**Background**

A builder of packaging and assembly machines handles boxes and housings of many widths on small pneumatic arms. It invites tenders for a wide-opening pneumatic parallel gripper with two fingers. The arms, jaws and position switches in service stay, so the gripper must fit them.

**Goals**

- Each finger travels 20 mm at 100 mm/s, 60 cycles a minute. Both move in step, so parts stay centred.
- Grip force is 74 N a finger at 0.5 MPa, closing or opening, up to 40 mm beyond the jaw holes. Payload is 0.38 kg.
- Repeatability is ±0.1 mm.
- It survives an occasional part that is fixed and blocks one finger.
- Seals can be changed with workshop tools.
- The price aim is €120 each at 5,000 a year.

**Constraints**

- Filtered air at 0.1 to 0.6 MPa from one 5/2 valve, through two M5 x 0.8 ports on the front, 32 mm apart and 11 mm below the mounting face. The left port closes the fingers.
- Mounting face: four M6 threads at 58 mm along the stroke by 52 mm across; two M6 through bolts 54 mm apart along the stroke; a 27 mm spigot, 1.3 mm high; two 4 mm dowels 52 mm apart across it.
- Rear face: two M6 threads 38 mm apart, 11 mm below the mounting face.
- Jaws: faces 82 mm apart closed and 122 mm open, two M6 holes 30 mm apart in each finger, 60 mm below the mounting face.
- D-Y59 or D-Y7 switches must sense the finger position from the sides.
- At most 135 mm long when closed, 75 mm wide and 1.2 kg.
- Indoor use, with cardboard and machining dust.

**Design reasoning**

**Thrust, and where it acts**

The jaws need 74 N a finger at 0.5 MPa after friction. A 16 mm piston on a 10 mm rod gives π/4 × (16² − 10²) × 0.5 = 61 N, which is too little. A 20 mm piston gives 118 N, and a rod running right through it makes that equal in both directions. Two 25 mm cylinders with the same walls would use all 75 mm of the width for force nobody asked for.

The structure must stand 0.6 MPa, or 141 N a finger. The worst gripping point lies 40 mm beyond the jaw holes, 70 mm below the piston rod, so each finger passes 141 × 0.07 = 9.9 N m into its guides.

**Forty millimetres of opening between jaws that close to 82**

Two opposed pistons in one bore would be simple. But two 18 mm pistons, two 20 mm strokes and two 16.5 mm ends with covers and bumpers add up to 109 mm, and the fingers close to 82 mm. Side by side, each cylinder needs 18 + 20 + 33 = 71 mm. That becomes the body length and leaves 5.5 mm to each closed finger.

**Four shafts that drive and guide**

A rail for the fingers would add cost and lie open to dust. The shafts that move the fingers can guide them instead. Each finger is fixed to one piston rod and, diagonally opposite, one round rack. All four shafts are 10 mm and run in two bushes each, 52 mm apart for the rods and 57 mm for the racks.

To run right through the body when open, bushes and seals included, a shaft must reach 61 + 35.5 = 96.5 mm from its finger. At 99 mm it does, but when closed it then passes through the other finger, which gets 12 mm clearance holes. The free ends finish flush with the finger's outer face.

If the two shafts share the moment, each takes 4.9 N m, or about 50 MPa in a 10 mm section, and slightly more at the spanner flats and the rack teeth. Even tripled for the notches at the teeth and clip grooves, that stays under the 240 MPa or so that stainless 303 endures in fatigue.

All four shafts in one row would make the body about 100 mm wide. The racks therefore lie above the cylinders, and the body measures 65 x 46 mm.

**Keeping the fingers in step**

A centre lever with pins is one way. With the racks' 14.1 mm offset and 10 mm of travel either side of the middle, it would be 2 × √(14.1² + 10²) = 35 mm long, too long to enter through the 27 mm centring recess. A pinion of module 1 with 20 teeth is 22 mm over its tips and drops straight in.

Each piston drives its own finger, so the teeth normally carry only the difference between the sides. With one finger blocked they carry 141 N. Over the 6 mm tooth width at the rack's pitch line, bending is 141 / (6 × 1 × 0.32) = 73 MPa, under a third of what 303 endures. The pinion is C45, to be hardened; the racks stay soft and run in grease, which saves a hardening and straightening step.

The teeth occupy only the middle of each rack. At both ends of travel they stop 0.2 mm short of a bush, so they never reach a seal.

**A piston in the middle of a plain rod**

A shoulder or thread under the piston would need two rod diameters, and so two sizes of bush and seal. Two wire clips in shallow grooves keep the rod at 10 mm. The piston is in two brass pieces that screw together on an M13 x 0.5 thread and clamp the clips between them. Tightened to 1 N m they hold with 1 / (0.2 × 0.013) = 385 N, well above the 141 N thrust. A ring magnet for the switches sits between the pieces.

**Two ports, four chambers**

Each port must feed one end of the front cylinder and the opposite end of the rear one. Outside pipes would snag, so the passages are drilled in the body and closed by ten pressed balls. Air enters the front cylinder from above and crosses to the rear one through a gallery in the underside. At 100 mm/s both pistons take 47 cm³/s, which moves at about 10 m/s through a 2.5 mm hole.

**Holding the fingers square**

The 135 mm closed length leaves 26.5 mm outside each jaw face. The finger is 17 mm thick, its nuts sit in 6 mm recesses, and the studs end 2 mm beyond. A reamed hole locates the finger on its piston rod. An upright slot on two flats of the rack stops it turning and keeps the rack's teeth facing the pinion.

The lock nuts, at 5 N m beyond their running torque, clamp with 5 / (0.2 × 0.006) = 4.2 kN. Keeping a shoulder shut under 4.9 N m takes about 2.5 kN.

Each finger has about 49 cm³ of metal. In steel the pair would weigh 0.5 kg more and break the mass limit, so fingers and body are aluminium.

**What 5,000 a year and €120 pay for**

The volume carries extrusion dies. The body's die forms the switch slots and the vees underneath, and sawing and machining do the rest. The fingers are sawn from a stepped extrusion. The four seal plates justify a small stamping die and the bumpers a mould. Shafts, pistons, covers and pinion parts come from bar. Bushes, seals, rings, magnets and nuts are bought.

**Assembly and service**

Balls, rack bushes, rack seals and pinion axle go into the body first. The pistons are built on their rods and slid in, followed by covers, rod seals, plates and retaining rings. Then come the racks, the fingers and the nuts, with each shaft held by 8 mm spanner flats in the gap beside the closed finger. The pinion goes in last: with both fingers pushed shut, the racks are in time whichever tooth enters. A wave washer, cover and circlip close the pocket.

Before service the air is shut off and both check valves in the hoses, described below, are released by hand, because they keep the cylinders under pressure and a cover could fly out. For service the nuts and retaining rings come off again, and each piston leaves with its rod. There are no cables; two air hoses and any switch leads go to the arm.

**Check against the brief**

- **Travel and jaw spacing:** met, 20 mm each, 82 to 122 mm.
- **In step:** met, within about 0.1 mm of backlash at each rack. The fingers can thus differ by 0.2 mm, and a part's centre by 0.1 mm.
- **Grip force:** to be tested. At the far gripping point the bushes carry about 190 N in all, which costs 19 N at a friction of 0.1. That leaves 118 − 74 − 19 = 25 N for the seals.
- **Payload:** met if the force is. Friction of 0.2 on two jaws holds 30 N against a weight of 3.7 N.
- **Speed, cycle rate, repeatability, starting at 0.1 MPa and dust:** to be tested. Wiper lips guard the racks; the rod seals face the pressure and have no wiper in front of them.
- **Blocked finger:** to be tested. The teeth hold, but the blocked finger takes the thrust of both pistons. At the far gripping point that makes 141 × 0.07 + 141 × 0.09 = 22.6 N m, enough to open its shoulder joints slightly: to stay fully shut, each would need about 5.7 kN and has 4.2 kN. Tipping right over the shoulder's edge, 4.7 mm from the middle, would take about 4.2 × 4.7 = 20 N m a shaft, against 11.3 N m here. The test must show that the joints stay tight and true. The soft racks may also wear.
- **Mounting, ports, jaw holes and switch slots:** met. The M6 mounting threads lie 58 x 52 mm apart, the through holes 54 mm, the dowel holes 52 mm and the rear threads 38 mm. The recess takes a 27 mm spigot up to 1.5 mm high. The ports are 32 mm apart and 11 mm down, the jaw holes 30 mm apart and 60 mm down. The switch slots are 5.5 mm wide at the mouth and 6.5 mm behind it. How well the switches sense the magnets is to be tested.
- **Size and mass:** met, 120 mm closed, 65 mm wide, 1,025 g.
- **Seal changes:** met, with spanners, a socket and circlip pliers, plus a thimble and a split shim to protect the new lips from studs and teeth. The small ring inside each piston also needs the thread-locked holder unscrewed.
- **Price:** not costed, so the €120 stays open until parts, assembly and valves are quoted. The extrusions, bar-turned parts and soft racks serve it; the two check valves described below add to it.

Grip is lost with the air, and a part dropped from a moving arm can hurt someone. Two bought pilot-operated check valves with a manual release must therefore come in the box with each gripper, at extra cost; they aren't in the model yet. One goes into each air hose, close to the port, and takes its pilot air from the other hose. Before the gripper carries parts on your machines, both must be fitted, and tests must show how long the valves keep the grip and whether they open at 0.1 MPa.

Some weak spots remain. The upper nut recess leaves 1 mm of wall below the finger's top, which carries none of the nut's load. The slot on the rack must not grow, because the rack could then roll and use up the backlash. The clips press hard on their brass seats; that pressure must be worked out before release, and the endurance test must watch the seats.

design.py (build123d, millimetres) builds the pieces and their assembly, and ends with product, the parts list, where each made piece names the folder of its shop programs. Its other words: bodies: what moves as one, the first standing still; joins: how the copies of a body hold; joints: a tree, each at 0 in the pose drawn; flexible: thin and springy; stops: copies that meet at the end of a range; couples: gears, screws, belts and cables; order: each copy with the way it comes from, and how far; show: about six seconds of the product at work; stands: false if it is held, hung or bolted down; mounted: what a wall, door or bench holds; part_of: the larger machine; yearly: how many are made in a year; spec: the ratings, loads, sizes and flows of such a product; drives: what moves each axis; tools: tool points with their payload.

FILE: design.py
"""Wide-opening pneumatic parallel gripper, closed: two 20 mm cylinders, kept in step by two racks and a pinion."""
from math import acos, cos, degrees, pi, radians, sin, sqrt, tan

from build123d import *


# Shop standards
EDGE = 0.3
LEAD_IN = 0.5
SEAL_RAMP = 30  # degrees, of each cone that squeezes a seal on its way in
RAMP_SLOPE = tan(radians(SEAL_RAMP))
PROFILE_R = 0.5
DRILL_POINT = 118
M5, M5_PITCH = 5, 0.8
M6, M6_PITCH = 6, 1
ANODISE_UM = 10  # closes a bore by 0.01; fits in aluminium are drawn as cut, before it
MOULDED_PLAY = 0.2
SEAT_PLAY = 0.05
END_PLAY = 0.2  # in each stack that a ring or clip closes, so that it always seats

# Layout
HEIGHT = 70
CLOSED_GAP = 82
STROKE = 20  # each finger
BODY_L, BODY_W, BODY_H = 71, 65, 46
RACK_Y, RACK_DROP = 14.1, 10  # drops are measured down from the mounting face
ROD_Y, ROD_DROP = 15, 30
SHAFT = 10

# Body section
SWITCH_DROPS = (24, 38)  # grooves for D-Y59 / D-Y7 auto switches
SWITCH_MOUTH, SWITCH_W, SWITCH_DEPTH = 5.5, 6.5, 5
SWITCH_LIP, SWITCH_TAPER = 0.8, 1.6
VEE_Y, VEE_DEPTH = 9.5, 3.5  # two vees underneath, whose steep flanks are square to the crossover drillings
CROSS_ANGLE = 30

MOUNT_X, MOUNT_Y, MOUNT_THREAD, MOUNT_DRILL = 58, 52, 12, 15
THROUGH_D, THROUGH_X = 6.6, 54  # clearance for M6 bolts
DOWEL_D, DOWEL_SLOT, DOWEL_DEPTH = 4.03, 5, 4  # 4 H9 when anodised, a slip fit on ISO 2338 dowels
SIDE_DROP = 11
REAR_X, REAR_THREAD, SIDE_DRILL = 38, 7, 10

# Air ways
PORT_X, PORT_THREAD = 32, 6  # M5 x 0.8 fittings: the left port shuts, the right one opens
AIR_D, FEED_Y = 2.5, -22
FEED_DEPTH = 25
GALLERY_D, GALLERY_Y, GALLERY_DROP = 3.2, 6.5, 42
RISER_DEPTH, CROSS_DEPTH = 12, 20
CROSS_STAGGER = 4  # lets the two crossovers pass each other
PLUG_D = 3
GALLERY_PLUG_D = 3.5
PLUG_GRIP, PLUG_SEAT = 0.05, 2.5

# Cylinders; depths are measured from the body's end faces
BORE = 20
MOUTH_D = 22  # the cover's O-ring, 21.8 as fitted, passes the ring groove untouched
SEAT_D, SEAT_DEPTH = 21.2, 21  # the piston seal, 20.9 as fitted, passes the air holes untouched
RING_LAND, RING_PLAY = 1.5, 0.1
BORE_RING_T, BORE_RING_GROOVE, BORE_RING_ID = 1, 23, 18
PLATE_D, PLATE_HOLE, PLATE_T = 21.8, 10.8, 1
COVER_L, COVER_SEAT_L, COVER_NOSE_D = 11.5, 8, 18
COLLAR_L = 1  # the cover's collar stops on the cone between mouth and seat
CORD, CORD_GROOVE_W = 1.5, 2  # O-rings
COVER_ORING, COVER_GROOVE_D, COVER_GROOVE_AT = 18.5, 18.8, 5
SEAL_D, ROD_SEAL_ROOM, RACK_SEAL_ROOM, SEAL_PLAY = 14, 3, 2.5, 0.2
BUSH_D, BUSH_BORE, BUSH_L = 12.05, 10.04, 6  # wrapped bushes 10 x 12 to ISO 3547, which bring their own grip and running play
BUSH_SEAT = 12.02  # 12 H7 when anodised
SHAFT_WAY = 10.5
BUMPER_D, BUMPER_HOLE, BUMPER_T, BUMPER_SEAT = 15, 11, 3, 1.5
BEAD_D, BEAD_T = 16, 0.8  # the bumper's bead snaps behind a lip of the cover
VENT_W, VENT_DEPTH = 2, 0.5  # let the air in behind a piston that lies on its bumper
RACK_SEAL_LAND, RACK_BUSH_DEPTH = 1, 10
COVER_DEPTH = RING_LAND + BORE_RING_T + PLATE_T
MOUTH_DEPTH = COVER_DEPTH + COLLAR_L + END_PLAY  # the air holds the cover out against its ring
MOUTH_RAMP, SEAT_RAMP = (MOUTH_D - SEAT_D) / 2 / RAMP_SLOPE, (SEAT_D - BORE) / 2 / RAMP_SLOPE
STOP_X = BODY_L / 2 - COVER_DEPTH - COVER_L + BUMPER_SEAT - BUMPER_T

# Pistons: the magnet holder screws onto the piston's neck, and the two clamp the rod's wire clips between them.
# Lengths are measured from the face that meets the bumper.
PISTON_L = 2 * STOP_X - STROKE  # over both pieces
PISTON_D, PISTON_BORE, LAND_AT, LAND_L = 19.7, 10.05, 5, 5
BOSS_D, BOSS_AF, BOSS_FLATS_L = 17, 15, 2.5  # for a 15 mm spanner
PISTON_GROOVE_D, PISTON_GROOVE_W, PISTON_SEAL_W = 14, 2.5, 2
ROD_ORING, GLAND_D, GLAND_AT = 9.5, 12.3, 3.5
NECK_D, NECK_PITCH = 13, 0.5  # tightened to 1 N m, for about 400 N on the clips
NECK_RELIEF_D, NECK_RELIEF_W, HOLDER_RUN_OUT = 12.2, 1.5, 1
MAGNET_D, MAGNET_HOLE, MAGNET_T = 19, 15, 4
FLANGE_T, DRAW_GAP = 1, 0.3  # the gap keeps the two pieces apart, so that they bear on the clips alone
CLIP_WIRE, CLIP_GROOVE_D, CLIP_GROOVE_R = 0.8, 9.2, 0.5  # DIN 7993 A 10; its seats have the groove's radius
CLIP_WALL, CLIP_GAP = 1.4, 1.6  # the holder's end wall, and the room between the two seats
CLIP_CONTACT = 60  # degrees that a clamped wire rides up its groove and its seat
CLIP_SLACK = CLIP_GROOVE_R - CLIP_WIRE / 2
CLIP_SHIFT = CLIP_SLACK * sin(radians(CLIP_CONTACT))
CLIP_R = CLIP_GROOVE_D / 2 + CLIP_GROOVE_R - CLIP_SLACK * cos(radians(CLIP_CONTACT))
CLIP_SEAT_R = CLIP_R - CLIP_SLACK * cos(radians(CLIP_CONTACT))
NECK_AT, NECK_END = LAND_AT + LAND_L, PISTON_L - CLIP_WALL - CLIP_GAP
HOLDER_L = PISTON_L - NECK_AT - DRAW_GAP
SPIGOT_D, SPIGOT_AT = MAGNET_HOLE - MOULDED_PLAY, PISTON_L - NECK_AT - MAGNET_T - MOULDED_PLAY

# Fingers
FINGER_W, FINGER_H, FINGER_T = 54, 69, 17
TIP_T, TIP_H = 12.5, 24
JAW_PITCH, JAW_Z = 30, 10  # M6 holes for the user's jaws
PASS_D = 12
NUT_ROOM_D, NUT_ROOM_DEPTH = 16, 6
PILOT, PILOT_PLAY = 7, 0.04  # a reamed hole locates the finger on its piston rod
KEYWAY_W, KEYWAY_H, KEYWAY_R = 6.2, 7.8, 2.2  # an upright slot on the rack's two flats clocks both finger and rack
KEY_PLAY = 0.09  # off the flats: takes up the anodising and the scatter of two milled widths, and lets the rack roll about 1.4 degrees
WASHER_D, WASHER_HOLE, WASHER_T, WASHER_ROOM_D = 13, 7.1, 1.2, 13.2  # DIN 988 S 7 x 13
SPRING_WASHER_D, SPRING_WASHER_HOLE, SPRING_WASHER_T = 12.5, 6.4, 1  # JIS B 1251 M6, light series
NUT_AF, NUT_H, NUT_CROWN = 10, 6, 1.2  # ISO 7042 M6, tightened 5 N m beyond its run-down torque (1.5 at most), for 4.2 kN

# Shafts, from cold-drawn bar; lengths are measured from the shoulder
SHAFT_D = 9.99  # 10 h8, as the bushes ask
SHAFT_L = CLOSED_GAP + FINGER_T  # the free end lies flush with the far finger
SHAFT_CHAMFER = 0.6
SHAFT_RAMP = SHAFT_CHAMFER / RAMP_SLOPE
STUD_L, STUD_CHAMFER = 19, 0.7
STUD_THREAD = 10
PILOT_L, ROOT_R = 6, 0.5  # a round relief lies at the pilot's root
PILOT_D, KEY_AF = PILOT - PILOT_PLAY, KEYWAY_W - KEY_PLAY
PILOT_END = PILOT_L + (PILOT_D - M6) / 2
FLATS_AF, FLATS_L = 8, 5  # for an 8 mm spanner
MID_STROKE = -(CLOSED_GAP + STROKE) / 2  # the middle of the piston and of the rack's teeth
CLIPS_AT = MID_STROKE + PISTON_L / 2 - CLIP_WALL - CLIP_GAP / 2
CLIP_GROOVES = [CLIPS_AT + s * (CLIP_GAP / 2 + 2 * CLIP_SHIFT) for s in (-1, 1)]

# Rack and pinion: they run in grease, and carry only the difference between the two sides
MODULE, TEETH, PRESSURE_ANGLE, RACK_GAPS = 1, 20, 20, 10
PITCH_R = MODULE * TEETH / 2
PITCH_LINE = SHAFT / 2 - MODULE  # 0.1 outside the pitch circle
TOOTH_THINNING = 0.03  # on the pinion, for 0.1 of backlash in all
PINION_W, HUB_D, HUB_H = 7, 12, 0.5
TOOTH_LEAD = 0.8  # the teeth's lower ends are bevelled over their working depth, to slide into mesh
POCKET_D = 23
POCKET_DEPTH = RACK_DROP + PINION_W / 2 + HUB_H
AXLE, AXLE_L, AXLE_SEAT, AXLE_PLAY = 6, 16, 6, 0.03  # a slip fit, shut in between body and cover
AXLE_DRILL, AXLE_NOSE = 5.8, 1
AXLE_DEPTH = POCKET_DEPTH + AXLE_SEAT
WAVE_D, WAVE_HOLE, WAVE_T, WAVES = 9.5, 6.2, 0.15, 3
WAVE_FREE, WAVE_ROOM = 1, 0.7  # about 30 N, light enough for the gripper to start at 0.1 MPa
RECESS_D = 27.04  # 27 H9 when anodised; centres the gripper on its mount
RECESS_DEPTH = 4
TOP_RING_T, TOP_RING_GROOVE, TOP_RING_TURN = 1.2, 28.4, -90  # DIN 472 27 x 1.2
CAP_D, CAP_HOLE_DEPTH = 26.97, 2.3
CAP_DROP = RING_LAND + TOP_RING_T
CAP_T = RECESS_DEPTH - CAP_DROP - END_PLAY
CAP_H = RACK_DROP - PINION_W / 2 - WAVE_ROOM - CAP_DROP

# Hole patterns of the body, whose origin is the middle of its mounting face
SIDES = (1, -1)
MOUNT_HOLES = [(i * MOUNT_X / 2, j * MOUNT_Y / 2) for i, j in ((-1, -1), (1, -1), (1, 1), (-1, 1))]
THROUGH_HOLES = [(s * THROUGH_X / 2, 0) for s in SIDES]
FEED_HOLES = [(s * PORT_X / 2, FEED_Y) for s in SIDES]

# Hole patterns (y, z) of the finger, whose origin is the middle of its tip's inner edge; the clearance holes mirror the stud holes
RACK_HOLE, ROD_HOLE = (-RACK_Y, HEIGHT - RACK_DROP), (ROD_Y, HEIGHT - ROD_DROP)
STUD_HOLES = [RACK_HOLE, ROD_HOLE]
JAW_HOLES = [(s * JAW_PITCH / 2, JAW_Z) for s in SIDES]

ON_FLOOR = (Align.CENTER, Align.CENTER, Align.MIN)


def crossover(side, x):
    """Mouth of the slanted drilling that runs from a vee through that side's gallery into the far cylinder."""
    out = Vector(0, side * cos(radians(CROSS_ANGLE)), -sin(radians(CROSS_ANGLE)))
    gallery = Vector(x, side * GALLERY_Y, -GALLERY_DROP)
    return Plane(gallery + out * (Vector(x, side * VEE_Y, -BODY_H) - gallery).dot(out), z_dir=out)


# Mouths of the plugged drillings, each with its normal out of the metal
FEEDS = [Plane((x, y, 0)) for x, y in FEED_HOLES]
RISERS = [Plane((-PORT_X / 2, s * GALLERY_Y, -BODY_H), z_dir=(0, 0, -1)) for s in SIDES]
CROSSOVERS = [crossover(-1, PORT_X / 2), crossover(1, PORT_X / 2 + CROSS_STAGGER)]


def end_faces(y, drop):
    """The four mouths of a pair of lengthwise bores."""
    return [Plane((i * BODY_L / 2, j * y, -drop), x_dir=(0, 0, 1), z_dir=(i, 0, 0)) for i in SIDES for j in SIDES]


def turned(*outline):
    """A solid of revolution about Z from (radius, z) corners."""
    with BuildPart() as solid:
        with BuildSketch(Plane.XZ):
            Polygon(*outline, align=None)
        revolve(axis=Axis.Z)
    return solid.part


def point_length(d):
    return d / 2 / tan(radians(DRILL_POINT / 2))


def tapped_hole(d, pitch, thread, depth):
    core = d - pitch
    return turned((0, 0), (d / 2 + EDGE, 0), (d / 2, -EDGE), (d / 2, -thread), (core / 2, -thread),
                  (core / 2, -depth), (0, -depth - point_length(core)))


def plugged_hole(d, depth, ball):
    seat = (ball - PLUG_GRIP) / 2
    return turned((0, 0), (seat, 0), (seat, -PLUG_SEAT), (d / 2, -PLUG_SEAT), (d / 2, -depth), (0, -depth - point_length(d)))


def plug_depth(d, ball):
    """Depth of a ball's centre when it is pressed home on the step of its seat."""
    return PLUG_SEAT - sqrt(ball ** 2 - d ** 2) / 2


def body_outline():
    """Corners (y, z) of the body's extruded section."""
    side, slope = BODY_W / 2, tan(radians(CROSS_ANGLE))
    flank = [(side, SWITCH_MOUTH / 2), (side - SWITCH_LIP, SWITCH_MOUTH / 2), (side - SWITCH_TAPER, SWITCH_W / 2), (side - SWITCH_DEPTH, SWITCH_W / 2)]
    half = [(side, 0)]
    for drop in SWITCH_DROPS:
        half += [(y, h - drop) for y, h in flank] + [(y, -h - drop) for y, h in reversed(flank)]
    apex = VEE_Y + VEE_DEPTH * slope
    half += [(side, -BODY_H), (apex + VEE_DEPTH / slope, -BODY_H), (apex, VEE_DEPTH - BODY_H), (VEE_Y, -BODY_H)]
    return [(-y, z) for y, z in half] + half[::-1]


def finger_outline():
    """Corners (x, z) of the finger's extruded section."""
    return [(0, 0), (TIP_T, 0), (TIP_T, TIP_H), (FINGER_T, TIP_H), (FINGER_T, FINGER_H), (0, FINGER_H)]


def make_body():
    middle = -BODY_L / 2
    groove = RING_LAND + BORE_RING_T + RING_PLAY
    cylinder_end = turned(
        (0, 0), (MOUTH_D / 2 + EDGE, 0), (MOUTH_D / 2, -EDGE),
        (MOUTH_D / 2, -RING_LAND), (BORE_RING_GROOVE / 2, -RING_LAND), (BORE_RING_GROOVE / 2, -groove), (MOUTH_D / 2, -groove),
        (MOUTH_D / 2, -MOUTH_DEPTH), (SEAT_D / 2, -MOUTH_DEPTH - MOUTH_RAMP),
        (SEAT_D / 2, -SEAT_DEPTH), (BORE / 2, -SEAT_DEPTH - SEAT_RAMP), (BORE / 2, middle), (0, middle))
    groove = RACK_SEAL_LAND + RACK_SEAL_ROOM
    rack_way = turned(
        (0, 0), (BUSH_SEAT / 2 + EDGE, 0), (BUSH_SEAT / 2, -EDGE),
        (BUSH_SEAT / 2, -RACK_SEAL_LAND), (SEAL_D / 2, -RACK_SEAL_LAND), (SEAL_D / 2, -groove), (BUSH_SEAT / 2, -groove),
        (BUSH_SEAT / 2, -RACK_BUSH_DEPTH), (SHAFT_WAY / 2, -RACK_BUSH_DEPTH), (SHAFT_WAY / 2, middle), (0, middle))
    groove = CAP_DROP + RING_PLAY
    pinion_pocket = turned(
        (0, 0), (RECESS_D / 2 + EDGE, 0), (RECESS_D / 2, -EDGE),
        (RECESS_D / 2, -RING_LAND), (TOP_RING_GROOVE / 2, -RING_LAND), (TOP_RING_GROOVE / 2, -groove), (RECESS_D / 2, -groove),
        (RECESS_D / 2, -RECESS_DEPTH), (POCKET_D / 2, -RECESS_DEPTH), (POCKET_D / 2, -POCKET_DEPTH),
        (AXLE / 2 + EDGE, -POCKET_DEPTH), (AXLE / 2, -POCKET_DEPTH - EDGE), (AXLE / 2, LEAD_IN - AXLE_DEPTH),
        (AXLE_DRILL / 2, LEAD_IN - AXLE_DEPTH), (AXLE_DRILL / 2, -AXLE_DEPTH), (0, -AXLE_DEPTH))
    ports = [Plane((s * PORT_X / 2, -BODY_W / 2, -SIDE_DROP), z_dir=(0, -1, 0)) for s in SIDES]
    rear_holes = [Plane((s * REAR_X / 2, BODY_W / 2, -SIDE_DROP), z_dir=(0, 1, 0)) for s in SIDES]
    holes = [
        (cylinder_end, end_faces(ROD_Y, ROD_DROP)),
        (rack_way, end_faces(RACK_Y, RACK_DROP)),
        (pinion_pocket, [(0, 0)]),
        (tapped_hole(M6, M6_PITCH, MOUNT_THREAD, MOUNT_DRILL), MOUNT_HOLES),
        (tapped_hole(M6, M6_PITCH, REAR_THREAD, SIDE_DRILL), rear_holes),
        (tapped_hole(M5, M5_PITCH, PORT_THREAD, SIDE_DRILL), ports),
        (plugged_hole(AIR_D, FEED_DEPTH, PLUG_D), FEEDS),
        (plugged_hole(GALLERY_D, BODY_L / 2, GALLERY_PLUG_D), end_faces(GALLERY_Y, GALLERY_DROP)),
        (plugged_hole(AIR_D, RISER_DEPTH, PLUG_D), RISERS),
        (plugged_hole(AIR_D, CROSS_DEPTH, PLUG_D), CROSSOVERS)]
    with BuildPart() as body:
        with BuildSketch(Plane.YZ) as section:
            Polygon(*body_outline(), align=None)
            fillet(section.vertices(), PROFILE_R)
        extrude(amount=BODY_L / 2, both=True)
        chamfer(body.faces().filter_by(Axis.X).edges(), EDGE)
        for hole, mouths in holes:
            with Locations(*mouths):
                add(hole, mode=Mode.SUBTRACT)
        with Locations(*THROUGH_HOLES):
            CounterSinkHole(THROUGH_D / 2, THROUGH_D / 2 + EDGE, counter_sink_angle=90)
        with BuildSketch():
            with Locations((0, MOUNT_Y / 2)):
                Circle(DOWEL_D / 2)
            with Locations((0, -MOUNT_Y / 2)):
                SlotOverall(DOWEL_SLOT, DOWEL_D, rotation=90)
        extrude(amount=-DOWEL_DEPTH, mode=Mode.SUBTRACT)
        chamfer(body.edges(Select.LAST).group_by(Axis.Z)[-1], EDGE)
    return body.part


def make_finger():
    with BuildPart() as finger:
        with BuildSketch(Plane.XZ) as section:
            Polygon(*finger_outline(), align=None)
            fillet(section.vertices(), PROFILE_R)
        extrude(amount=FINGER_W / 2, both=True)
        chamfer(finger.faces().filter_by(Axis.Y).edges(), EDGE)
        with BuildSketch(Plane.YZ.offset(FINGER_T)):
            with Locations(*STUD_HOLES):
                Circle(NUT_ROOM_D / 2)
        extrude(amount=-NUT_ROOM_DEPTH, mode=Mode.SUBTRACT)
        with BuildSketch(Plane.YZ):
            with Locations(*STUD_HOLES):
                Circle(WASHER_ROOM_D / 2)
        extrude(amount=WASHER_T, mode=Mode.SUBTRACT)
        chamfer(finger.edges(Select.LAST).group_by(Axis.X)[0], EDGE)
        with BuildSketch(Plane.YZ):
            with Locations(ROD_HOLE):
                Circle(PILOT / 2)
            with Locations(RACK_HOLE):
                RectangleRounded(KEYWAY_W, KEYWAY_H, KEYWAY_R)
        extrude(amount=FINGER_T, mode=Mode.SUBTRACT)
        chamfer(finger.edges(Select.LAST).group_by(Axis.X)[0], EDGE)
        for out, plate, tip in ((1, FINGER_T, TIP_T), (-1, 0, 0)):
            with Locations(*[Plane((plate, -y, z), z_dir=(out, 0, 0)) for y, z in STUD_HOLES]):
                CounterSinkHole(PASS_D / 2, PASS_D / 2 + EDGE, counter_sink_angle=90)
            with Locations(*[Plane((tip, y, z), z_dir=(out, 0, 0)) for y, z in JAW_HOLES]):
                CounterSinkHole(M6 / 2, M6 / 2 + EDGE, counter_sink_angle=90)
    return finger.part


def flats(across, z0, z1):
    """What is milled away to leave two flats that face along Y, between two heights."""
    with BuildPart() as waste:
        with BuildSketch(Plane.XY.offset(z0)):
            Circle(across)
            Rectangle(2 * across, across, mode=Mode.SUBTRACT)
        extrude(amount=z1 - z0)
    return waste.part


def shaft_blank():
    """What racks and piston rods share: the ground shaft, its spanner flats, the pilot and the M6 stud."""
    r, spanner_flats = SHAFT_D / 2, flats(FLATS_AF, -FLATS_L, 0)
    with BuildPart() as shaft:
        with BuildSketch(Plane.XZ):
            Polygon((0, -SHAFT_L), (r - SHAFT_CHAMFER, -SHAFT_L), (r, SHAFT_RAMP - SHAFT_L), (r, -EDGE), (r - EDGE, 0),
                    (PILOT / 2, 0), (PILOT_D / 2, ROOT_R), (PILOT_D / 2, PILOT_L), (M6 / 2, PILOT_END),
                    (M6 / 2, STUD_L - STUD_CHAMFER), (M6 / 2 - STUD_CHAMFER, STUD_L), (0, STUD_L), align=None)
            with Locations((PILOT / 2, ROOT_R)):
                Circle(ROOT_R, mode=Mode.SUBTRACT)
        revolve(axis=Axis.Z)
        add(spanner_flats, mode=Mode.SUBTRACT)
    return shaft.part


def make_piston_rod():
    blank = shaft_blank()
    with BuildPart() as rod:
        add(blank)
        with Locations(*[(0, 0, z) for z in CLIP_GROOVES]):
            Torus(CLIP_GROOVE_D / 2 + CLIP_GROOVE_R, CLIP_GROOVE_R, mode=Mode.SUBTRACT)
    return rod.part


def make_rack():
    blank, key_flats = shaft_blank(), flats(KEY_AF, ROOT_R, STUD_L)
    flank = [(PITCH_LINE + h, pi * MODULE / 4 + h * tan(radians(PRESSURE_ANGLE))) for h in (-1.25 * MODULE, 1.25 * MODULE)]
    with BuildPart() as rack:
        add(blank)
        add(key_flats, mode=Mode.SUBTRACT)
        with BuildSketch(Plane.YZ):
            with Locations((0, MID_STROKE)), GridLocations(0, pi * MODULE, 1, RACK_GAPS):
                Polygon(*[(y, -z) for y, z in flank], *reversed(flank), align=None)
        extrude(amount=SHAFT, both=True, mode=Mode.SUBTRACT)
    return rack.part


def involute(r, side):
    """The point at radius r on one flank of the pinion tooth that lies along +X."""
    pitch, here = radians(PRESSURE_ANGLE), acos(min(1, PITCH_R * cos(radians(PRESSURE_ANGLE)) / r))
    angle = pi / 2 / TEETH - TOOTH_THINNING / 2 / PITCH_R + tan(pitch) - pitch - tan(here) + here
    return r * cos(angle), side * r * sin(angle)


def make_pinion():
    root, base, tip = PITCH_R - 1.25 * MODULE, PITCH_R * cos(radians(PRESSURE_ANGLE)), PITCH_R + MODULE
    with BuildSketch() as tooth:
        with BuildLine():
            for side in SIDES:
                Spline(*[involute(base + (tip - base) * k / 4, side) for k in range(5)])
            ThreePointArc(involute(tip, -1), (tip, 0), involute(tip, 1))
            Polyline(involute(base, 1), involute(root - MODULE, 1), involute(root - MODULE, -1), involute(base, -1))
        make_face()
    with BuildPart() as pinion:
        with BuildSketch():
            Circle(root)
            with PolarLocations(0, TEETH):
                add(tooth.sketch)
        extrude(amount=-PINION_W)
        with BuildSketch(Plane.XZ):
            Polygon((tip - 2 * MODULE, -PINION_W), (tip + 2 * MODULE, -PINION_W), (tip + 2 * MODULE, 2 * TOOTH_LEAD - PINION_W), align=None)
        revolve(axis=Axis.Z, mode=Mode.SUBTRACT)
        with Locations((0, 0, -PINION_W - HUB_H)):
            Cylinder(HUB_D / 2, HUB_H, align=ON_FLOOR)
        with Locations(Plane.XY, Plane((0, 0, -PINION_W - HUB_H), z_dir=(0, 0, -1))):
            CounterSinkHole(AXLE / 2, AXLE / 2 + EDGE, counter_sink_angle=90)
    return pinion.part


def make_pinion_axle():
    r = (AXLE - AXLE_PLAY) / 2
    with BuildPart() as axle:
        with BuildSketch(Plane.XZ):
            Polygon((0, 0), (r - EDGE, 0), (r, AXLE_NOSE), (r, AXLE_L - EDGE), (r - EDGE, AXLE_L), (0, AXLE_L), align=None)
        revolve(axis=Axis.Z)
    return axle.part


def make_pinion_cover():
    r = CAP_D / 2
    with BuildPart() as cover:
        with BuildSketch(Plane.XZ):
            Polygon((0, 0), (0, CAP_HOLE_DEPTH - CAP_H), (AXLE / 2, CAP_HOLE_DEPTH - CAP_H), (AXLE / 2, EDGE - CAP_H), (AXLE / 2 + EDGE, -CAP_H),
                    (HUB_D / 2, -CAP_H), (HUB_D / 2, -CAP_T), (r - EDGE, -CAP_T), (r, EDGE - CAP_T), (r, 0), align=None)
        revolve(axis=Axis.Z)
    return cover.part


def make_rod_cover():
    collar, r, nose = (MOUTH_D - SEAT_PLAY) / 2, (SEAT_D - SEAT_PLAY) / 2, COVER_NOSE_D / 2
    bush_end, floor = -ROD_SEAL_ROOM - BUSH_L, BUMPER_SEAT - COVER_L
    lip, groove, behind_lip = (BUMPER_D + MOULDED_PLAY) / 2, (BEAD_D + MOULDED_PLAY) / 2, floor - BEAD_T - MOULDED_PLAY
    with BuildPart() as cover:
        with BuildSketch(Plane.XZ):
            Polygon((SEAL_D / 2 + EDGE, 0), (SEAL_D / 2, -EDGE), (SEAL_D / 2, -ROD_SEAL_ROOM),
                    (BUSH_SEAT / 2 + EDGE, -ROD_SEAL_ROOM), (BUSH_SEAT / 2, -ROD_SEAL_ROOM - EDGE), (BUSH_SEAT / 2, bush_end),
                    (SHAFT_WAY / 2, bush_end), (SHAFT_WAY / 2, floor), (groove, floor), (groove, behind_lip), (lip, behind_lip), (lip, -COVER_L),
                    (nose - EDGE, -COVER_L), (nose, EDGE - COVER_L), (nose, -COVER_SEAT_L), (r - EDGE, -COVER_SEAT_L), (r, EDGE - COVER_SEAT_L),
                    (r, -COLLAR_L - MOUTH_RAMP), (collar, -COLLAR_L), (collar, -EDGE), (collar - EDGE, 0), align=None)
            with Locations((COVER_GROOVE_D / 2, -COVER_GROOVE_AT)):
                Rectangle(CORD, CORD_GROOVE_W, align=(Align.MIN, Align.CENTER), mode=Mode.SUBTRACT)
        revolve(axis=Axis.Z)
    return cover.part


def piston_end():
    """Corners (radius, z) that piston and magnet holder share: the face that meets the bumper, from bore to boss."""
    return [(PISTON_BORE / 2, EDGE), (PISTON_BORE / 2 + EDGE, 0), (BOSS_D / 2 - EDGE, 0), (BOSS_D / 2, EDGE)]


def make_piston():
    r, neck, spanner_flats = PISTON_D / 2, NECK_D / 2, flats(BOSS_AF, 0, BOSS_FLATS_L)
    with BuildPart() as piston:
        with BuildSketch(Plane.XZ):
            Polygon(*piston_end(), (BOSS_D / 2, LAND_AT), (r - EDGE, LAND_AT), (r, LAND_AT + EDGE), (r, NECK_AT - EDGE), (r - EDGE, NECK_AT),
                    (NECK_RELIEF_D / 2, NECK_AT), (NECK_RELIEF_D / 2, NECK_AT + NECK_RELIEF_W), (neck, NECK_AT + NECK_RELIEF_W),
                    (neck, NECK_END - EDGE), (neck - EDGE, NECK_END), (PISTON_BORE / 2, NECK_END), align=None)
            with Locations((PISTON_GROOVE_D / 2, LAND_AT + LAND_L / 2)):
                Rectangle(r, PISTON_GROOVE_W, align=(Align.MIN, Align.CENTER), mode=Mode.SUBTRACT)
            with Locations((GLAND_D / 2, GLAND_AT)):
                Rectangle(CORD, CORD_GROOVE_W, align=(Align.MAX, Align.CENTER), mode=Mode.SUBTRACT)
            with Locations((CLIP_SEAT_R, NECK_END)):
                Circle(CLIP_GROOVE_R, mode=Mode.SUBTRACT)
        revolve(axis=Axis.Z)
        add(spanner_flats, mode=Mode.SUBTRACT)
    return piston.part


def make_magnet_holder():
    spigot, neck, core = SPIGOT_D / 2, NECK_D / 2, (NECK_D - NECK_PITCH) / 2
    flange, thread_end, spanner_flats = SPIGOT_AT - FLANGE_T, CLIP_WALL + HOLDER_RUN_OUT, flats(BOSS_AF, 0, BOSS_FLATS_L)
    with BuildPart() as holder:
        with BuildSketch(Plane.XZ):
            Polygon(*piston_end(), (BOSS_D / 2, flange), (MAGNET_D / 2, flange), (MAGNET_D / 2, SPIGOT_AT), (spigot, SPIGOT_AT),
                    (spigot, HOLDER_L - EDGE), (spigot - EDGE, HOLDER_L), (neck + EDGE, HOLDER_L), (neck, HOLDER_L - EDGE),
                    (neck, thread_end), (core, thread_end), (core, CLIP_WALL), (PISTON_BORE / 2, CLIP_WALL), align=None)
            with Locations((CLIP_SEAT_R, CLIP_WALL)):
                Circle(CLIP_GROOVE_R, mode=Mode.SUBTRACT)
        revolve(axis=Axis.Z)
        add(spanner_flats, mode=Mode.SUBTRACT)
    return holder.part


def ring(outside, hole, thickness):
    with BuildPart() as flat:
        with BuildSketch():
            Circle(outside / 2)
            Circle(hole / 2, mode=Mode.SUBTRACT)
        extrude(amount=thickness)
    return flat.part


def make_seal_plate():
    return ring(PLATE_D, PLATE_HOLE, PLATE_T)


def make_bumper():
    with BuildPart() as bumper:
        Cylinder(BUMPER_D / 2, BUMPER_T, align=ON_FLOOR)
        Cylinder(BEAD_D / 2, BEAD_T, align=ON_FLOOR)
        Hole(BUMPER_HOLE / 2)
        with BuildSketch(Plane.XY.offset(BUMPER_T)):
            with PolarLocations(BUMPER_D / 2, 4, 45):
                Rectangle(BUMPER_D / 2, VENT_W)
        extrude(amount=-VENT_DEPTH, mode=Mode.SUBTRACT)
    return bumper.part


# Bought parts. Seals are drawn at their free size, so they stand into what they seal on.
def make_bush():
    r = BUSH_D / 2
    return turned((BUSH_BORE / 2, 0), (r - EDGE, 0), (r, LEAD_IN), (r, BUSH_L - LEAD_IN), (r - EDGE, BUSH_L), (BUSH_BORE / 2, BUSH_L))


def make_magnet():
    with BuildPart() as magnet:
        Cylinder(MAGNET_D / 2, MAGNET_T, align=ON_FLOOR)
        Hole(MAGNET_HOLE / 2)
        chamfer(magnet.edges().filter_by(GeomType.CIRCLE), EDGE)
    return magnet.part


def lip_seal(height):
    """A U-cup for the 10 mm shaft, heel on z = 0 and lips up."""
    inner, outer = SHAFT / 2, SEAL_D / 2
    flare, lip, heel = 0.2, 0.7, 1.2
    return turned((inner, 0), (outer, 0), (outer + flare, height - lip / 2), (outer, height), (outer - lip / 2, height), (outer - lip, heel),
                  (inner + lip, heel), (inner + lip / 2, height), (inner, height), (inner - flare, height - lip / 2))


def make_rod_seal():
    return lip_seal(ROD_SEAL_ROOM - SEAL_PLAY)


def make_rack_seal():
    return lip_seal(RACK_SEAL_ROOM - SEAL_PLAY)


def make_piston_seal():
    squeeze = 0.5
    with BuildPart() as seal:
        with BuildSketch(Plane.XZ):
            with Locations(((BORE + PISTON_GROOVE_D) / 4, 0)):
                SlotOverall((BORE - PISTON_GROOVE_D) / 2 + squeeze, PISTON_SEAL_W)
        revolve(axis=Axis.Z)
    return seal.part


def o_ring(bore):
    with BuildPart() as seal:
        Torus((bore + CORD) / 2, CORD / 2)
    return seal.part


def ball(d):
    with BuildPart() as plug:
        Sphere(d / 2)
    return plug.part


def make_wire_clip():
    with BuildPart() as clip:
        with BuildSketch(Plane.XZ):
            with Locations((CLIP_R, 0)):
                Circle(CLIP_WIRE / 2)
        revolve(axis=Axis.Z, revolution_arc=335)
    return clip.part


def make_wave_washer():
    """At its free height, so that it stands into the cover that squeezes it."""
    with BuildPart() as wave:
        for k in range(9):
            with BuildSketch(Plane.XZ.rotated((0, 0, 45 * k / WAVES))):
                with Locations((WAVE_HOLE / 2, (WAVE_FREE - WAVE_T) * (1 + sin(radians(45 * k))) / 2)):
                    Rectangle((WAVE_D - WAVE_HOLE) / 2, WAVE_T, align=Align.MIN)
        loft()
    with BuildPart() as washer:
        with PolarLocations(0, WAVES):
            add(wave.part)
    return washer.part


def make_top_ring():
    r, back, ends, lug, eye, gap = TOP_RING_GROOVE / 2, 2.9, 1.5, 2, 1, 27
    with BuildPart() as clip:
        with BuildSketch():
            Circle(r)
            with Locations(((back - ends) / 2, 0)):
                Circle(r - (back + ends) / 2, mode=Mode.SUBTRACT)
            Polygon((0, 0), (r, -r * tan(radians(gap))), (2 * r, 0), (r, r * tan(radians(gap))), align=None, mode=Mode.SUBTRACT)
            with PolarLocations(r - lug - RING_PLAY, 2, -gap, 4 * gap):
                Circle(lug)
                Circle(eye, mode=Mode.SUBTRACT)
        extrude(amount=TOP_RING_T)
    return clip.part


def make_bore_ring():
    """An inverted ring: its inner edge is concentric, and its back and two lugs lie in the groove."""
    r, shift, lug, eye, gap = BORE_RING_GROOVE / 2, 0.4, 1.4, 0.6, 22
    with BuildPart() as clip:
        with BuildSketch():
            with Locations((-shift, 0)):
                Circle(r - shift)
            Circle(BORE_RING_ID / 2, mode=Mode.SUBTRACT)
            Polygon((0, 0), (r, -r * tan(radians(gap))), (r, r * tan(radians(gap))), align=None, mode=Mode.SUBTRACT)
            with PolarLocations(r - lug, 2, -gap, 4 * gap):
                Circle(lug)
                Circle(eye, mode=Mode.SUBTRACT)
        extrude(amount=BORE_RING_T)
    return clip.part


def make_lock_nut():
    flat, shoulder, rim = NUT_AF / 2, NUT_H - NUT_CROWN, 1.2
    with BuildPart() as nut:
        with BuildSketch():
            RegularPolygon(flat, 6, major_radius=False)
        extrude(amount=NUT_H)
        with BuildSketch(Plane.XZ) as section:
            crown = flat - RING_PLAY
            Polygon((M6 / 2, 0), (crown, 0), (crown + 1, LEAD_IN), (crown + 1, shoulder - LEAD_IN), (crown, shoulder), (crown, NUT_H),
                    (crown - rim, NUT_H), (crown - rim, NUT_H - LEAD_IN), (M6 / 2, NUT_H - LEAD_IN), align=None)
            fillet(section.vertices().group_by(Axis.Y)[-1].sort_by(Axis.X)[-1], 0.8)
        revolve(axis=Axis.Z, mode=Mode.INTERSECT)
        with BuildSketch(Plane.XY.offset(NUT_H)):  # the gaps between the friction ring's two tongues
            Circle(crown - rim - RING_PLAY)
            Rectangle(NUT_AF, flat, rotation=45, mode=Mode.SUBTRACT)
        extrude(amount=-NUT_CROWN, mode=Mode.SUBTRACT)
    return nut.part

if __name__ == "__main__":
    top = Location((0, 0, HEIGHT))
    flip = Rot(180, 0, 0)
    halves = [Rot(0, 0, 0), Rot(0, 0, 180)]  # right, left
    racks = [half * Location((CLOSED_GAP / 2, -RACK_Y, HEIGHT - RACK_DROP), (0, 90, 0)) for half in halves]
    rods = [half * Location((CLOSED_GAP / 2, ROD_Y, HEIGHT - ROD_DROP), (0, 90, 0)) for half in halves]
    studs = [racks[0], rods[0], racks[1], rods[1]]
    pistons = [rod * Pos(0, 0, MID_STROKE - PISTON_L / 2) for rod in rods]
    cylinder_ends = [top * mouth.location for mouth in end_faces(ROD_Y, ROD_DROP)]
    rack_ends = [top * mouth.location for mouth in end_faces(RACK_Y, RACK_DROP)]
    covers = [end * Pos(0, 0, -COVER_DEPTH) for end in cylinder_ends]
    plugs = [top * mouth.offset(-plug_depth(AIR_D, PLUG_D)).location for mouth in FEEDS + RISERS + CROSSOVERS]
    gallery_plugs = [top * mouth.offset(-plug_depth(GALLERY_D, GALLERY_PLUG_D)).location for mouth in end_faces(GALLERY_Y, GALLERY_DROP)]
    nut_floor = FINGER_T - NUT_ROOM_DEPTH
    pinion_turn = 180 / TEETH - degrees(STROKE / 2 / PITCH_R)

    finger, rack, piston_rod = make_finger(), make_rack(), make_piston_rod()
    piston, magnet_holder, piston_seal, wire_clip = make_piston(), make_magnet_holder(), make_piston_seal(), make_wire_clip()
    rod_cover, seal_plate, bumper, bush = make_rod_cover(), make_seal_plate(), make_bumper(), make_bush()
    rod_seal, rack_seal, bore_ring, lock_nut = make_rod_seal(), make_rack_seal(), make_bore_ring(), make_lock_nut()
    piston_o_ring, cover_o_ring, air_plug, gallery_plug = o_ring(ROD_ORING), o_ring(COVER_ORING), ball(PLUG_D), ball(GALLERY_PLUG_D)
    magnet = make_magnet()
    flat_washer = ring(WASHER_D, WASHER_HOLE, WASHER_T)
    conical_washer = ring(SPRING_WASHER_D, SPRING_WASHER_HOLE, SPRING_WASHER_T)  # conical when free; drawn flat, as under its nut

    assembly = Compound(children=[
        top * make_body(),  # Body-1
        *[half * Pos(CLOSED_GAP / 2, 0, 0) * finger for half in halves],  # Finger
        *[place * rack for place in racks],  # Rack
        *[place * piston_rod for place in rods],  # Piston rod
        *[place * piston for place in pistons],  # Piston
        *[place * Pos(0, 0, PISTON_L) * flip * magnet_holder for place in pistons],  # Magnet holder
        *[place * Pos(0, 0, NECK_AT) * magnet for place in pistons],  # Magnet
        *[place * Pos(0, 0, LAND_AT + LAND_L / 2) * piston_seal for place in pistons],  # Piston seal
        *[place * Pos(0, 0, GLAND_AT) * piston_o_ring for place in pistons],  # Piston O-ring
        *[place * Pos(0, 0, CLIPS_AT + s * (CLIP_GAP / 2 + CLIP_SHIFT)) * wire_clip for place in rods for s in SIDES],  # Wire clip
        *[place * rod_cover for place in covers],  # Rod cover
        *[place * Pos(0, 0, -ROD_SEAL_ROOM - BUSH_L) * bush for place in covers],  # Bush
        *[place * flip * rod_seal for place in covers],  # Rod seal
        *[place * Pos(0, 0, -COVER_GROOVE_AT) * cover_o_ring for place in covers],  # Cover O-ring
        *[place * Pos(0, 0, BUMPER_SEAT - COVER_L) * flip * bumper for place in covers],  # Bumper
        *[place * seal_plate for place in covers],  # Seal plate
        *[place * Pos(0, 0, PLATE_T) * bore_ring for place in covers],  # Bore retaining ring
        *[place * Pos(0, 0, -RACK_BUSH_DEPTH) * bush for place in rack_ends],  # Bush
        *[place * Pos(0, 0, -RACK_SEAL_LAND - RACK_SEAL_ROOM) * rack_seal for place in rack_ends],  # Rack seal
        top * Pos(0, 0, -AXLE_DEPTH) * make_pinion_axle(),  # Pinion axle-1
        top * Location((0, 0, PINION_W / 2 - RACK_DROP), (0, 0, pinion_turn)) * make_pinion(),  # Pinion-1
        top * Pos(0, 0, PINION_W / 2 - RACK_DROP) * make_wave_washer(),  # Wave washer-1
        top * Pos(0, 0, -CAP_DROP) * make_pinion_cover(),  # Pinion cover-1
        top * Location((0, 0, -CAP_DROP), (0, 0, TOP_RING_TURN)) * make_top_ring(),  # Top retaining ring-1
        *[place * flat_washer for place in studs],  # Flat washer
        *[place * Pos(0, 0, nut_floor) * conical_washer for place in studs],  # Conical washer
        *[place * Pos(0, 0, nut_floor + SPRING_WASHER_T) * lock_nut for place in studs],  # Lock nut
        *[place * air_plug for place in plugs],  # Air plug
        *[place * gallery_plug for place in gallery_plugs],  # Gallery plug
    ])


def copies(name, *numbers):
    return [f"{name}-{n}" for n in numbers]


def moving_side(n):
    ones = ("Finger", "Rack", "Piston rod", "Piston", "Magnet holder", "Magnet", "Piston seal", "Piston O-ring")
    twos = ("Wire clip", "Flat washer", "Conical washer", "Lock nut")
    return [f"{name}-{n}" for name in ones] + [copy for name in twos for copy in copies(name, 2 * n - 1, 2 * n)]


def put(names, way, travel):
    return {"put": names, "from": list(way), "travel": travel}


def piston_steps(n, s):
    """Piston n is built on its rod, whose stud points along s, and slid into its cylinder.
    Its O-ring comes over the cone of the free end and stops short of the clip grooves; the holder is screwed on with thread locker."""
    stud_end, free_end = (s, 0, 0), (-s, 0, 0)
    head = [{"put": [f"Piston-{n}"]}, put([f"Piston seal-{n}"], free_end, 15), put([f"Piston O-ring-{n}"], free_end, 10)]
    rod = [{"put": [f"Piston rod-{n}"]},
           *[put([name], free_end, 70) for name in (f"Wire clip-{2 * n}", f"@piston {n}")],
           *[put([name], stud_end, 80) for name in (f"Wire clip-{2 * n - 1}", f"Magnet-{n}", f"Magnet holder-{n}")]]
    return [{"group": f"piston {n}", "steps": head}, {"group": f"rod {n}", "steps": rod}, put([f"@rod {n}"], stud_end, 110)]


def cover_steps(n, s):
    """Rod cover n is fitted out, pushed over its rod and locked in. The rod seal follows the cover, on a thimble over stud and flats."""
    outside, inside = (s, 0, 0), (-s, 0, 0)
    cover = [{"put": [f"Rod cover-{n}"]}, put([f"Bush-{n}"], outside, 15), put([f"Cover O-ring-{n}"], inside, 15), put([f"Bumper-{n}"], inside, 10)]
    stack = (f"@cover {n}", f"Rod seal-{n}", f"Seal plate-{n}", f"Bore retaining ring-{n}")
    return [{"group": f"cover {n}", "steps": cover}, *[put([name], outside, 50) for name in stack]]


UP, DOWN = (0, 0, 1), (0, 0, -1)
ENDS = ((1, 1), (2, -1))  # side number, and its way along X
GRIP_FORCE = 74  # N a finger at 0.5 MPa
PISTON_AREA = pi / 4 * (BORE ** 2 - SHAFT ** 2)
RATED_MPA, MOST_MPA = 0.5, 0.6
MM_PER_DEGREE = radians(PITCH_R)
PORT_Z, ROD_Z = HEIGHT - SIDE_DROP, HEIGHT - ROD_DROP
CHAMBER_Z = ROD_Z + (BORE + BOSS_D) / 4

product = {
    "name": "Wide-opening pneumatic parallel gripper",
    "yearly": 5000,
    "pieces": {
        "Body": {"folder": "body", "material": "aluminium 6063-T6", "finish": "anodised aluminium"},
        "Finger": {"folder": "finger", "material": "aluminium 6061-T6", "finish": "anodised aluminium"},
        **{name: {"folder": folder, "material": "stainless steel 303", "finish": "stainless steel",
                  "threads": [{"male": True, "d": M6, "pitch": M6_PITCH, "from": [0, 0, STUD_L], "to": [0, 0, STUD_L - STUD_THREAD]}]}
           for name, folder in (("Rack", "rack"), ("Piston rod", "piston_rod"))},
        "Piston": {"folder": "piston", "material": "brass C360", "finish": "brass",
                   "threads": [{"male": True, "d": NECK_D, "pitch": NECK_PITCH, "from": [0, 0, NECK_END], "to": [0, 0, NECK_AT + NECK_RELIEF_W]}]},
        "Magnet holder": {"folder": "magnet_holder", "material": "brass C360", "finish": "brass",
                          "threads": [{"male": False, "d": NECK_D, "pitch": NECK_PITCH, "from": [0, 0, HOLDER_L], "to": [0, 0, CLIP_WALL + HOLDER_RUN_OUT]}]},
        "Rod cover": {"folder": "rod_cover", "material": "aluminium 6061-T6", "finish": "anodised aluminium"},
        "Seal plate": {"folder": "seal_plate", "material": "steel DC01", "finish": "blackened steel"},
        "Bumper": {"folder": "bumper", "material": "TPU", "finish": "#d9b25c plastic"},
        "Pinion": {"folder": "pinion", "material": "steel C45", "finish": "blackened steel"},
        "Pinion axle": {"folder": "pinion_axle", "material": "stainless steel 420", "finish": "stainless steel"},
        "Pinion cover": {"folder": "pinion_cover", "material": "free-cutting steel 11SMnPb30", "finish": "nickel"},
        "Bush": {"bought": "wrapped plain bush 10 x 12 x 6, steel-backed acetal", "material": "steel", "finish": "bronze", "grams": 1.3},
        "Magnet": {"bought": "bonded neodymium ring magnet 19 x 15 x 4, magnetised axially", "material": "bonded neodymium", "finish": "dark grey plastic", "grams": 2.5},
        "Piston seal": {"bought": "double-acting pneumatic piston seal 20 x 14 x 2, NBR", "material": "rubber NBR", "finish": "black rubber", "grams": 0.4},
        "Rod seal": {"bought": "pneumatic U-cup rod seal 10 x 14 x 2.8, NBR", "material": "rubber NBR", "finish": "black rubber", "grams": 0.2},
        "Rack seal": {"bought": "wiper lip seal 10 x 14 x 2.3, NBR", "material": "rubber NBR", "finish": "black rubber", "grams": 0.2},
        "Piston O-ring": {"bought": f"ORING {ROD_ORING}x{CORD}", "material": "rubber NBR"},
        "Cover O-ring": {"bought": f"ORING {COVER_ORING}x{CORD}", "material": "rubber NBR"},
        "Wire clip": {"bought": "round wire snap ring DIN 7993 A 10, stainless", "material": "stainless spring steel 301", "finish": "stainless steel", "grams": 0.12, "flexible": True},
        "Bore retaining ring": {"bought": "inverted internal circlip JV 22", "material": "spring steel", "finish": "blackened steel", "grams": 0.9, "flexible": True},
        "Top retaining ring": {"bought": "internal circlip DIN 472 for a 27 mm bore", "material": "spring steel", "finish": "blackened steel", "grams": 1.7, "flexible": True},
        "Wave washer": {"bought": "light wave washer 6.2 x 9.5, 0.15 thick, free height 1", "material": "spring steel", "finish": "blackened steel", "grams": 0.05, "flexible": True},
        "Flat washer": {"bought": "support washer DIN 988 S 7 x 13, stainless", "material": "stainless steel 304", "finish": "stainless steel", "grams": 0.9},
        "Conical washer": {"bought": "conical washer JIS B 1251 M6, light series", "material": "spring steel", "finish": "blackened steel", "grams": 0.7},
        "Lock nut": {"bought": "all-metal lock nut ISO 7042 M6", "material": "steel", "finish": "nickel", "grams": 3.4,
                     "threads": [{"male": False, "d": M6, "pitch": M6_PITCH, "from": [0, 0, 0], "to": [0, 0, NUT_H - LEAD_IN]}]},
        "Air plug": {"bought": f"BALL {PLUG_D}"},
        "Gallery plug": {"bought": f"BALL {GALLERY_PLUG_D}"},
    },
    "bodies": {"body": ["Body-1"], "right side": moving_side(1), "left side": moving_side(2), "pinion": ["Pinion-1"]},
    "joins": [
        *[[copy, "Body-1", "press"] for copy in copies("Air plug", *range(1, 7)) + copies("Gallery plug", *range(1, 5)) + copies("Bush", *range(5, 9))],
        *[[f"{name}-{n}", f"Rod cover-{n}", how] for name, how in (("Bush", "press"), ("Bumper", "snap")) for n in range(1, 5)],
        *[[copy, "Body-1", "snap"] for copy in copies("Bore retaining ring", *range(1, 5)) + ["Top retaining ring-1"]],
    ],
    "joints": [
        {"name": "right finger", "type": "slide", "on": "body", "moves": "right side", "at": [0, ROD_Y, ROD_Z], "axis": [1, 0, 0], "range": [0, STROKE]},
        {"name": "left finger", "type": "slide", "on": "body", "moves": "left side", "at": [0, -ROD_Y, ROD_Z], "axis": [-1, 0, 0], "range": [0, STROKE]},
        {"name": "pinion", "type": "hinge", "on": "body", "moves": "pinion", "at": [0, 0, HEIGHT - RACK_DROP], "axis": [0, 0, 1]},
    ],
    "stops": [
        {"joint": "right finger", "at": 0, "between": ["Piston-1", "Bumper-3"]},
        {"joint": "right finger", "at": STROKE, "between": ["Magnet holder-1", "Bumper-1"]},
        {"joint": "left finger", "at": 0, "between": ["Piston-2", "Bumper-2"]},
        {"joint": "left finger", "at": STROKE, "between": ["Magnet holder-2", "Bumper-4"]},
    ],
    "couples": [
        {"follows": "pinion", "drive": "right finger", "ratio": 1 / MM_PER_DEGREE, "between": ["Pinion-1", "Rack-1"]},
        {"follows": "left finger", "drive": "pinion", "ratio": MM_PER_DEGREE, "between": ["Rack-2", "Pinion-1"]},
    ],
    # Supply: air at 0.1 to 0.6 MPa from the machine's 5/2 valve. There are no wires or boards; the magnets work optional switches.
    # Left port (shut): feed, left end of the front cylinder, riser, front gallery, crossover, right end of the rear cylinder.
    # Right port (open): feed, right end of the front cylinder, crossover, rear gallery, riser, left end of the rear cylinder.
    # Each finger has its own piston, and the pinion only keeps them in step. The ratings are a finger's grip at 0.5 and 0.6 MPa, after friction.
    "drives": [{"joint": joint, "by": ["Body-1", piston], "rated": GRIP_FORCE, "peak": round(GRIP_FORCE * MOST_MPA / RATED_MPA), "speed": 100, "brake": False}
               for joint, piston in (("right finger", "Piston-1"), ("left finger", "Piston-2"))],
    "tools": [{"on": "Finger-1", "at": [CLOSED_GAP / 2, 0, JAW_Z], "payload_kg": 0.38}],
    # Seals, bores, bushes, teeth and the pinion's pocket take 10 g of NLGI 2 lithium grease. A split shim in the rack seal lets the teeth pass.
    # The nuts are tightened with each shaft held by its spanner flats. The pinion goes in last: the fingers then hold the racks' teeth upright,
    # and with both pushed shut on their bumpers the racks are in time, whichever tooth of the pinion enters.
    "order": [
        {"put": ["Body-1"]},
        put(copies("Air plug", 1, 2), UP, 10),
        put(copies("Air plug", 3, 4), DOWN, 10),
        *[put([f"Air plug-{n}"], mouth.z_dir, 15) for n, mouth in zip((5, 6), CROSSOVERS)],
        *[put(copies(name, first + 2 * n - 1, first + 2 * n), (s, 0, 0), 15) for name, first in (("Gallery plug", 0), ("Bush", 4), ("Rack seal", 0)) for n, s in ENDS],
        put(["Pinion axle-1"], UP, 25),
        *[step for n, s in ENDS for step in piston_steps(n, s)],
        *[step for n, s in ENDS for k in (2 * n - 1, 2 * n) for step in cover_steps(k, s)],
        *[put([f"Rack-{n}"], (s, 0, 0), 110) for n, s in ENDS],
        *[put(copies("Flat washer", 2 * n - 1, 2 * n), (s, 0, 0), 25) for n, s in ENDS],
        *[put([f"Finger-{n}"], (s, 0, 0), 25) for n, s in ENDS],
        *[put(copies(name, 2 * n - 1, 2 * n), (s, 0, 0), 15) for name in ("Conical washer", "Lock nut") for n, s in ENDS],
        *[put([name], UP, 20) for name in ("Pinion-1", "Wave washer-1", "Pinion cover-1", "Top retaining ring-1")],
    ],
    "show": [{"move": {"right finger": to}, "seconds": seconds} for to, seconds in ((STROKE, 1.5), (0, 1.5), (STROKE, 1), (STROKE / 2, 0.5), (STROKE / 2, 0.5), (STROKE, 0.5), (0, 0.5))],
    "stands": False,
    "mounted": ["Body-1"],
    "part_of": "handling arm",
    "spec": {
        "size": [CLOSED_GAP + 2 * STUD_L, BODY_W, HEIGHT],
        "grams": 1025,
        "mates": [["Body-1", "M5"], ["Body-1", "M6"], ["Finger-1", "M6"], ["Finger-2", "M6"]],
        "work": [{"drive": "right finger", "by": "fluid", "out": "left finger", "travel": STROKE, "newtons": GRIP_FORCE, "rated": round(RATED_MPA * PISTON_AREA)}],
        "loads": [*[{"on": f"Finger-{n}", "newtons": round(MOST_MPA * PISTON_AREA), "way": [s, 0, 0], "at": [s * CLOSED_GAP / 2, 0, JAW_Z]} for n, s in ENDS],
                  {"in": "Body-1", "bar": 10 * MOST_MPA}],
        # The chambers are dead ends that exhaust through their own port: "out" is the farthest chamber of each
        "flows": [{"of": "air", "bar": 10 * MOST_MPA, "bore": 2,
                   "in": [s * PORT_X / 2, 2 - BODY_W / 2, PORT_Z], "out": [-s * PORT_X / 2, ROD_Y, CHAMBER_Z]} for s in SIDES],
    },
}
